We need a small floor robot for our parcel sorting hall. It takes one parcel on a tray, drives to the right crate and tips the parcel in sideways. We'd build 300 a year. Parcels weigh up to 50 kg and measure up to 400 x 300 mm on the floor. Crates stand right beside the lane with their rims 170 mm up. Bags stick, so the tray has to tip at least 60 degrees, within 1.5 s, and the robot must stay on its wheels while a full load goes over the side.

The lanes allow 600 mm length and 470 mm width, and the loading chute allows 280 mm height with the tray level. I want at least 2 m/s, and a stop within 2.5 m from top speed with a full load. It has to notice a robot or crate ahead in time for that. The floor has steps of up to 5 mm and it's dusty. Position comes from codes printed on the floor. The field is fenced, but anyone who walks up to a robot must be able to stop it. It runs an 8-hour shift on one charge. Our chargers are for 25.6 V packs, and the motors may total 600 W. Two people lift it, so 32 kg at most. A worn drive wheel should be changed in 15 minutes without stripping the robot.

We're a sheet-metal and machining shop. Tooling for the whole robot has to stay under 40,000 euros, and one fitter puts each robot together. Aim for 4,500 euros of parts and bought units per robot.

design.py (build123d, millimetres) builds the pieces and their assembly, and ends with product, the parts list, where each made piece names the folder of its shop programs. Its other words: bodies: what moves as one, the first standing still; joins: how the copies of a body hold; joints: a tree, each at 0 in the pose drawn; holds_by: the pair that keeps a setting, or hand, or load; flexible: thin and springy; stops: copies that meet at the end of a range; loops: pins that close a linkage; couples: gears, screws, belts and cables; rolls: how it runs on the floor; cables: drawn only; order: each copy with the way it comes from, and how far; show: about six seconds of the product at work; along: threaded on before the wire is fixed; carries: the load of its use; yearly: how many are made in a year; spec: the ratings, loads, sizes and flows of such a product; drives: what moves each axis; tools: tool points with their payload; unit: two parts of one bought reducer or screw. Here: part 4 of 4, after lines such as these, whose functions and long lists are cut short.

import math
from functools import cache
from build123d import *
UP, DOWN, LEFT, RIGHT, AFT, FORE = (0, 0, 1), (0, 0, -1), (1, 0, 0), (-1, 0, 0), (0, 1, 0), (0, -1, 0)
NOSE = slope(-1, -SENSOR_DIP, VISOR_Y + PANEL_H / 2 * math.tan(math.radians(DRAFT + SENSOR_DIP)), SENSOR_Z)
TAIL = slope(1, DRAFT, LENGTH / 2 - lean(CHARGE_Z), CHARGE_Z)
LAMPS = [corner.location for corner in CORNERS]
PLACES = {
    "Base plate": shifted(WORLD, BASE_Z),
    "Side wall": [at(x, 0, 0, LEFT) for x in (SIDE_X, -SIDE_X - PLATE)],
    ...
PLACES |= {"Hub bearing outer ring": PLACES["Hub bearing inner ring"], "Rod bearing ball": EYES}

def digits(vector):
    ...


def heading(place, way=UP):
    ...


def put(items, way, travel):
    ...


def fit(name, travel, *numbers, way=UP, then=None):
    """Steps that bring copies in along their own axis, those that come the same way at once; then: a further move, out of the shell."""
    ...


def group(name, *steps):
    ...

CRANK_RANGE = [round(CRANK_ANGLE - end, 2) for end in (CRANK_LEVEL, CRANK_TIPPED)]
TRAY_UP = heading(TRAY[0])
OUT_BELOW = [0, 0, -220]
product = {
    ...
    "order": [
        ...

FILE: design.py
        group("shell", "Shell-1",
              *[put([f"@{name} block {n}" for n in range(1, len(PLACES[f"{name} block"]) + 1)], DOWN, travel) for name, travel in (("Shell", 40), ("Deck", 180))],
              *[{"put": [f"@lamp {n}"], "path": [digits(-70 * v for v in heading(lamp)), OUT_BELOW]} for n, lamp in enumerate(LAMPS, 1)],
              *fit("Sensor panel", 20), {"put": ["@sensors"], "path": [digits(-40 * v for v in NOSE.z_dir), OUT_BELOW]}, *fit("Ranger screw", 20),
              {"put": ["@buttons"], "path": [[-70, 0, 0], OUT_BELOW]}, {"put": ["@right button"], "path": [[70, 0, 0], OUT_BELOW]}, {"put": ["@charge port"], "path": [digits(-30 * v for v in TAIL.z_dir), OUT_BELOW]},
              *fit("Aerial", 30, then=OUT_BELOW), put("Trim-1", DOWN, 20)),
        put("@shell", UP, 240), *fit("Shell washer", 20), *fit("Shell screw", 30),
        # The deck is the service hatch. The tray comes off by four screws from above, also on a robot without power; then the deck lifts straight out.
        group("deck", "Deck-1", *fit("Slot seal", 15)),
        put("@deck", UP, 60), *fit("Deck screw", 40),
        group("tray", "Tray-1", *fit("Tray stud", 15, way=DOWN), *fit("Lift plate", 20, way=DOWN), *fit("Tray nut", 15), *fit("Tray rest", 15)),
        put("@tray", TRAY_UP, 40), *fit("Lift plate screw", 40),
    ],
    "show": [
        {"move": {"tilt crank": CRANK_RANGE[0]}, "seconds": 0.8},
        {"light": True, "seconds": 0.2},
        {"move": {"roll": 700}, "seconds": 1.6},
        {"move": {"tilt crank": CRANK_RANGE[1]}, "seconds": 1.2},
        {"move": {"tilt crank": CRANK_RANGE[0]}, "seconds": 1.2},
        {"move": {"roll": 1200}, "seconds": 1.2},
    ],
    "carries": [{"on": ["Tray-1"], "newtons": 490}],
    "spec": {"grams": 25000, "size": [None, 535, None], "volts": 25.6, "watts": 600, "run_hours": 8},
}
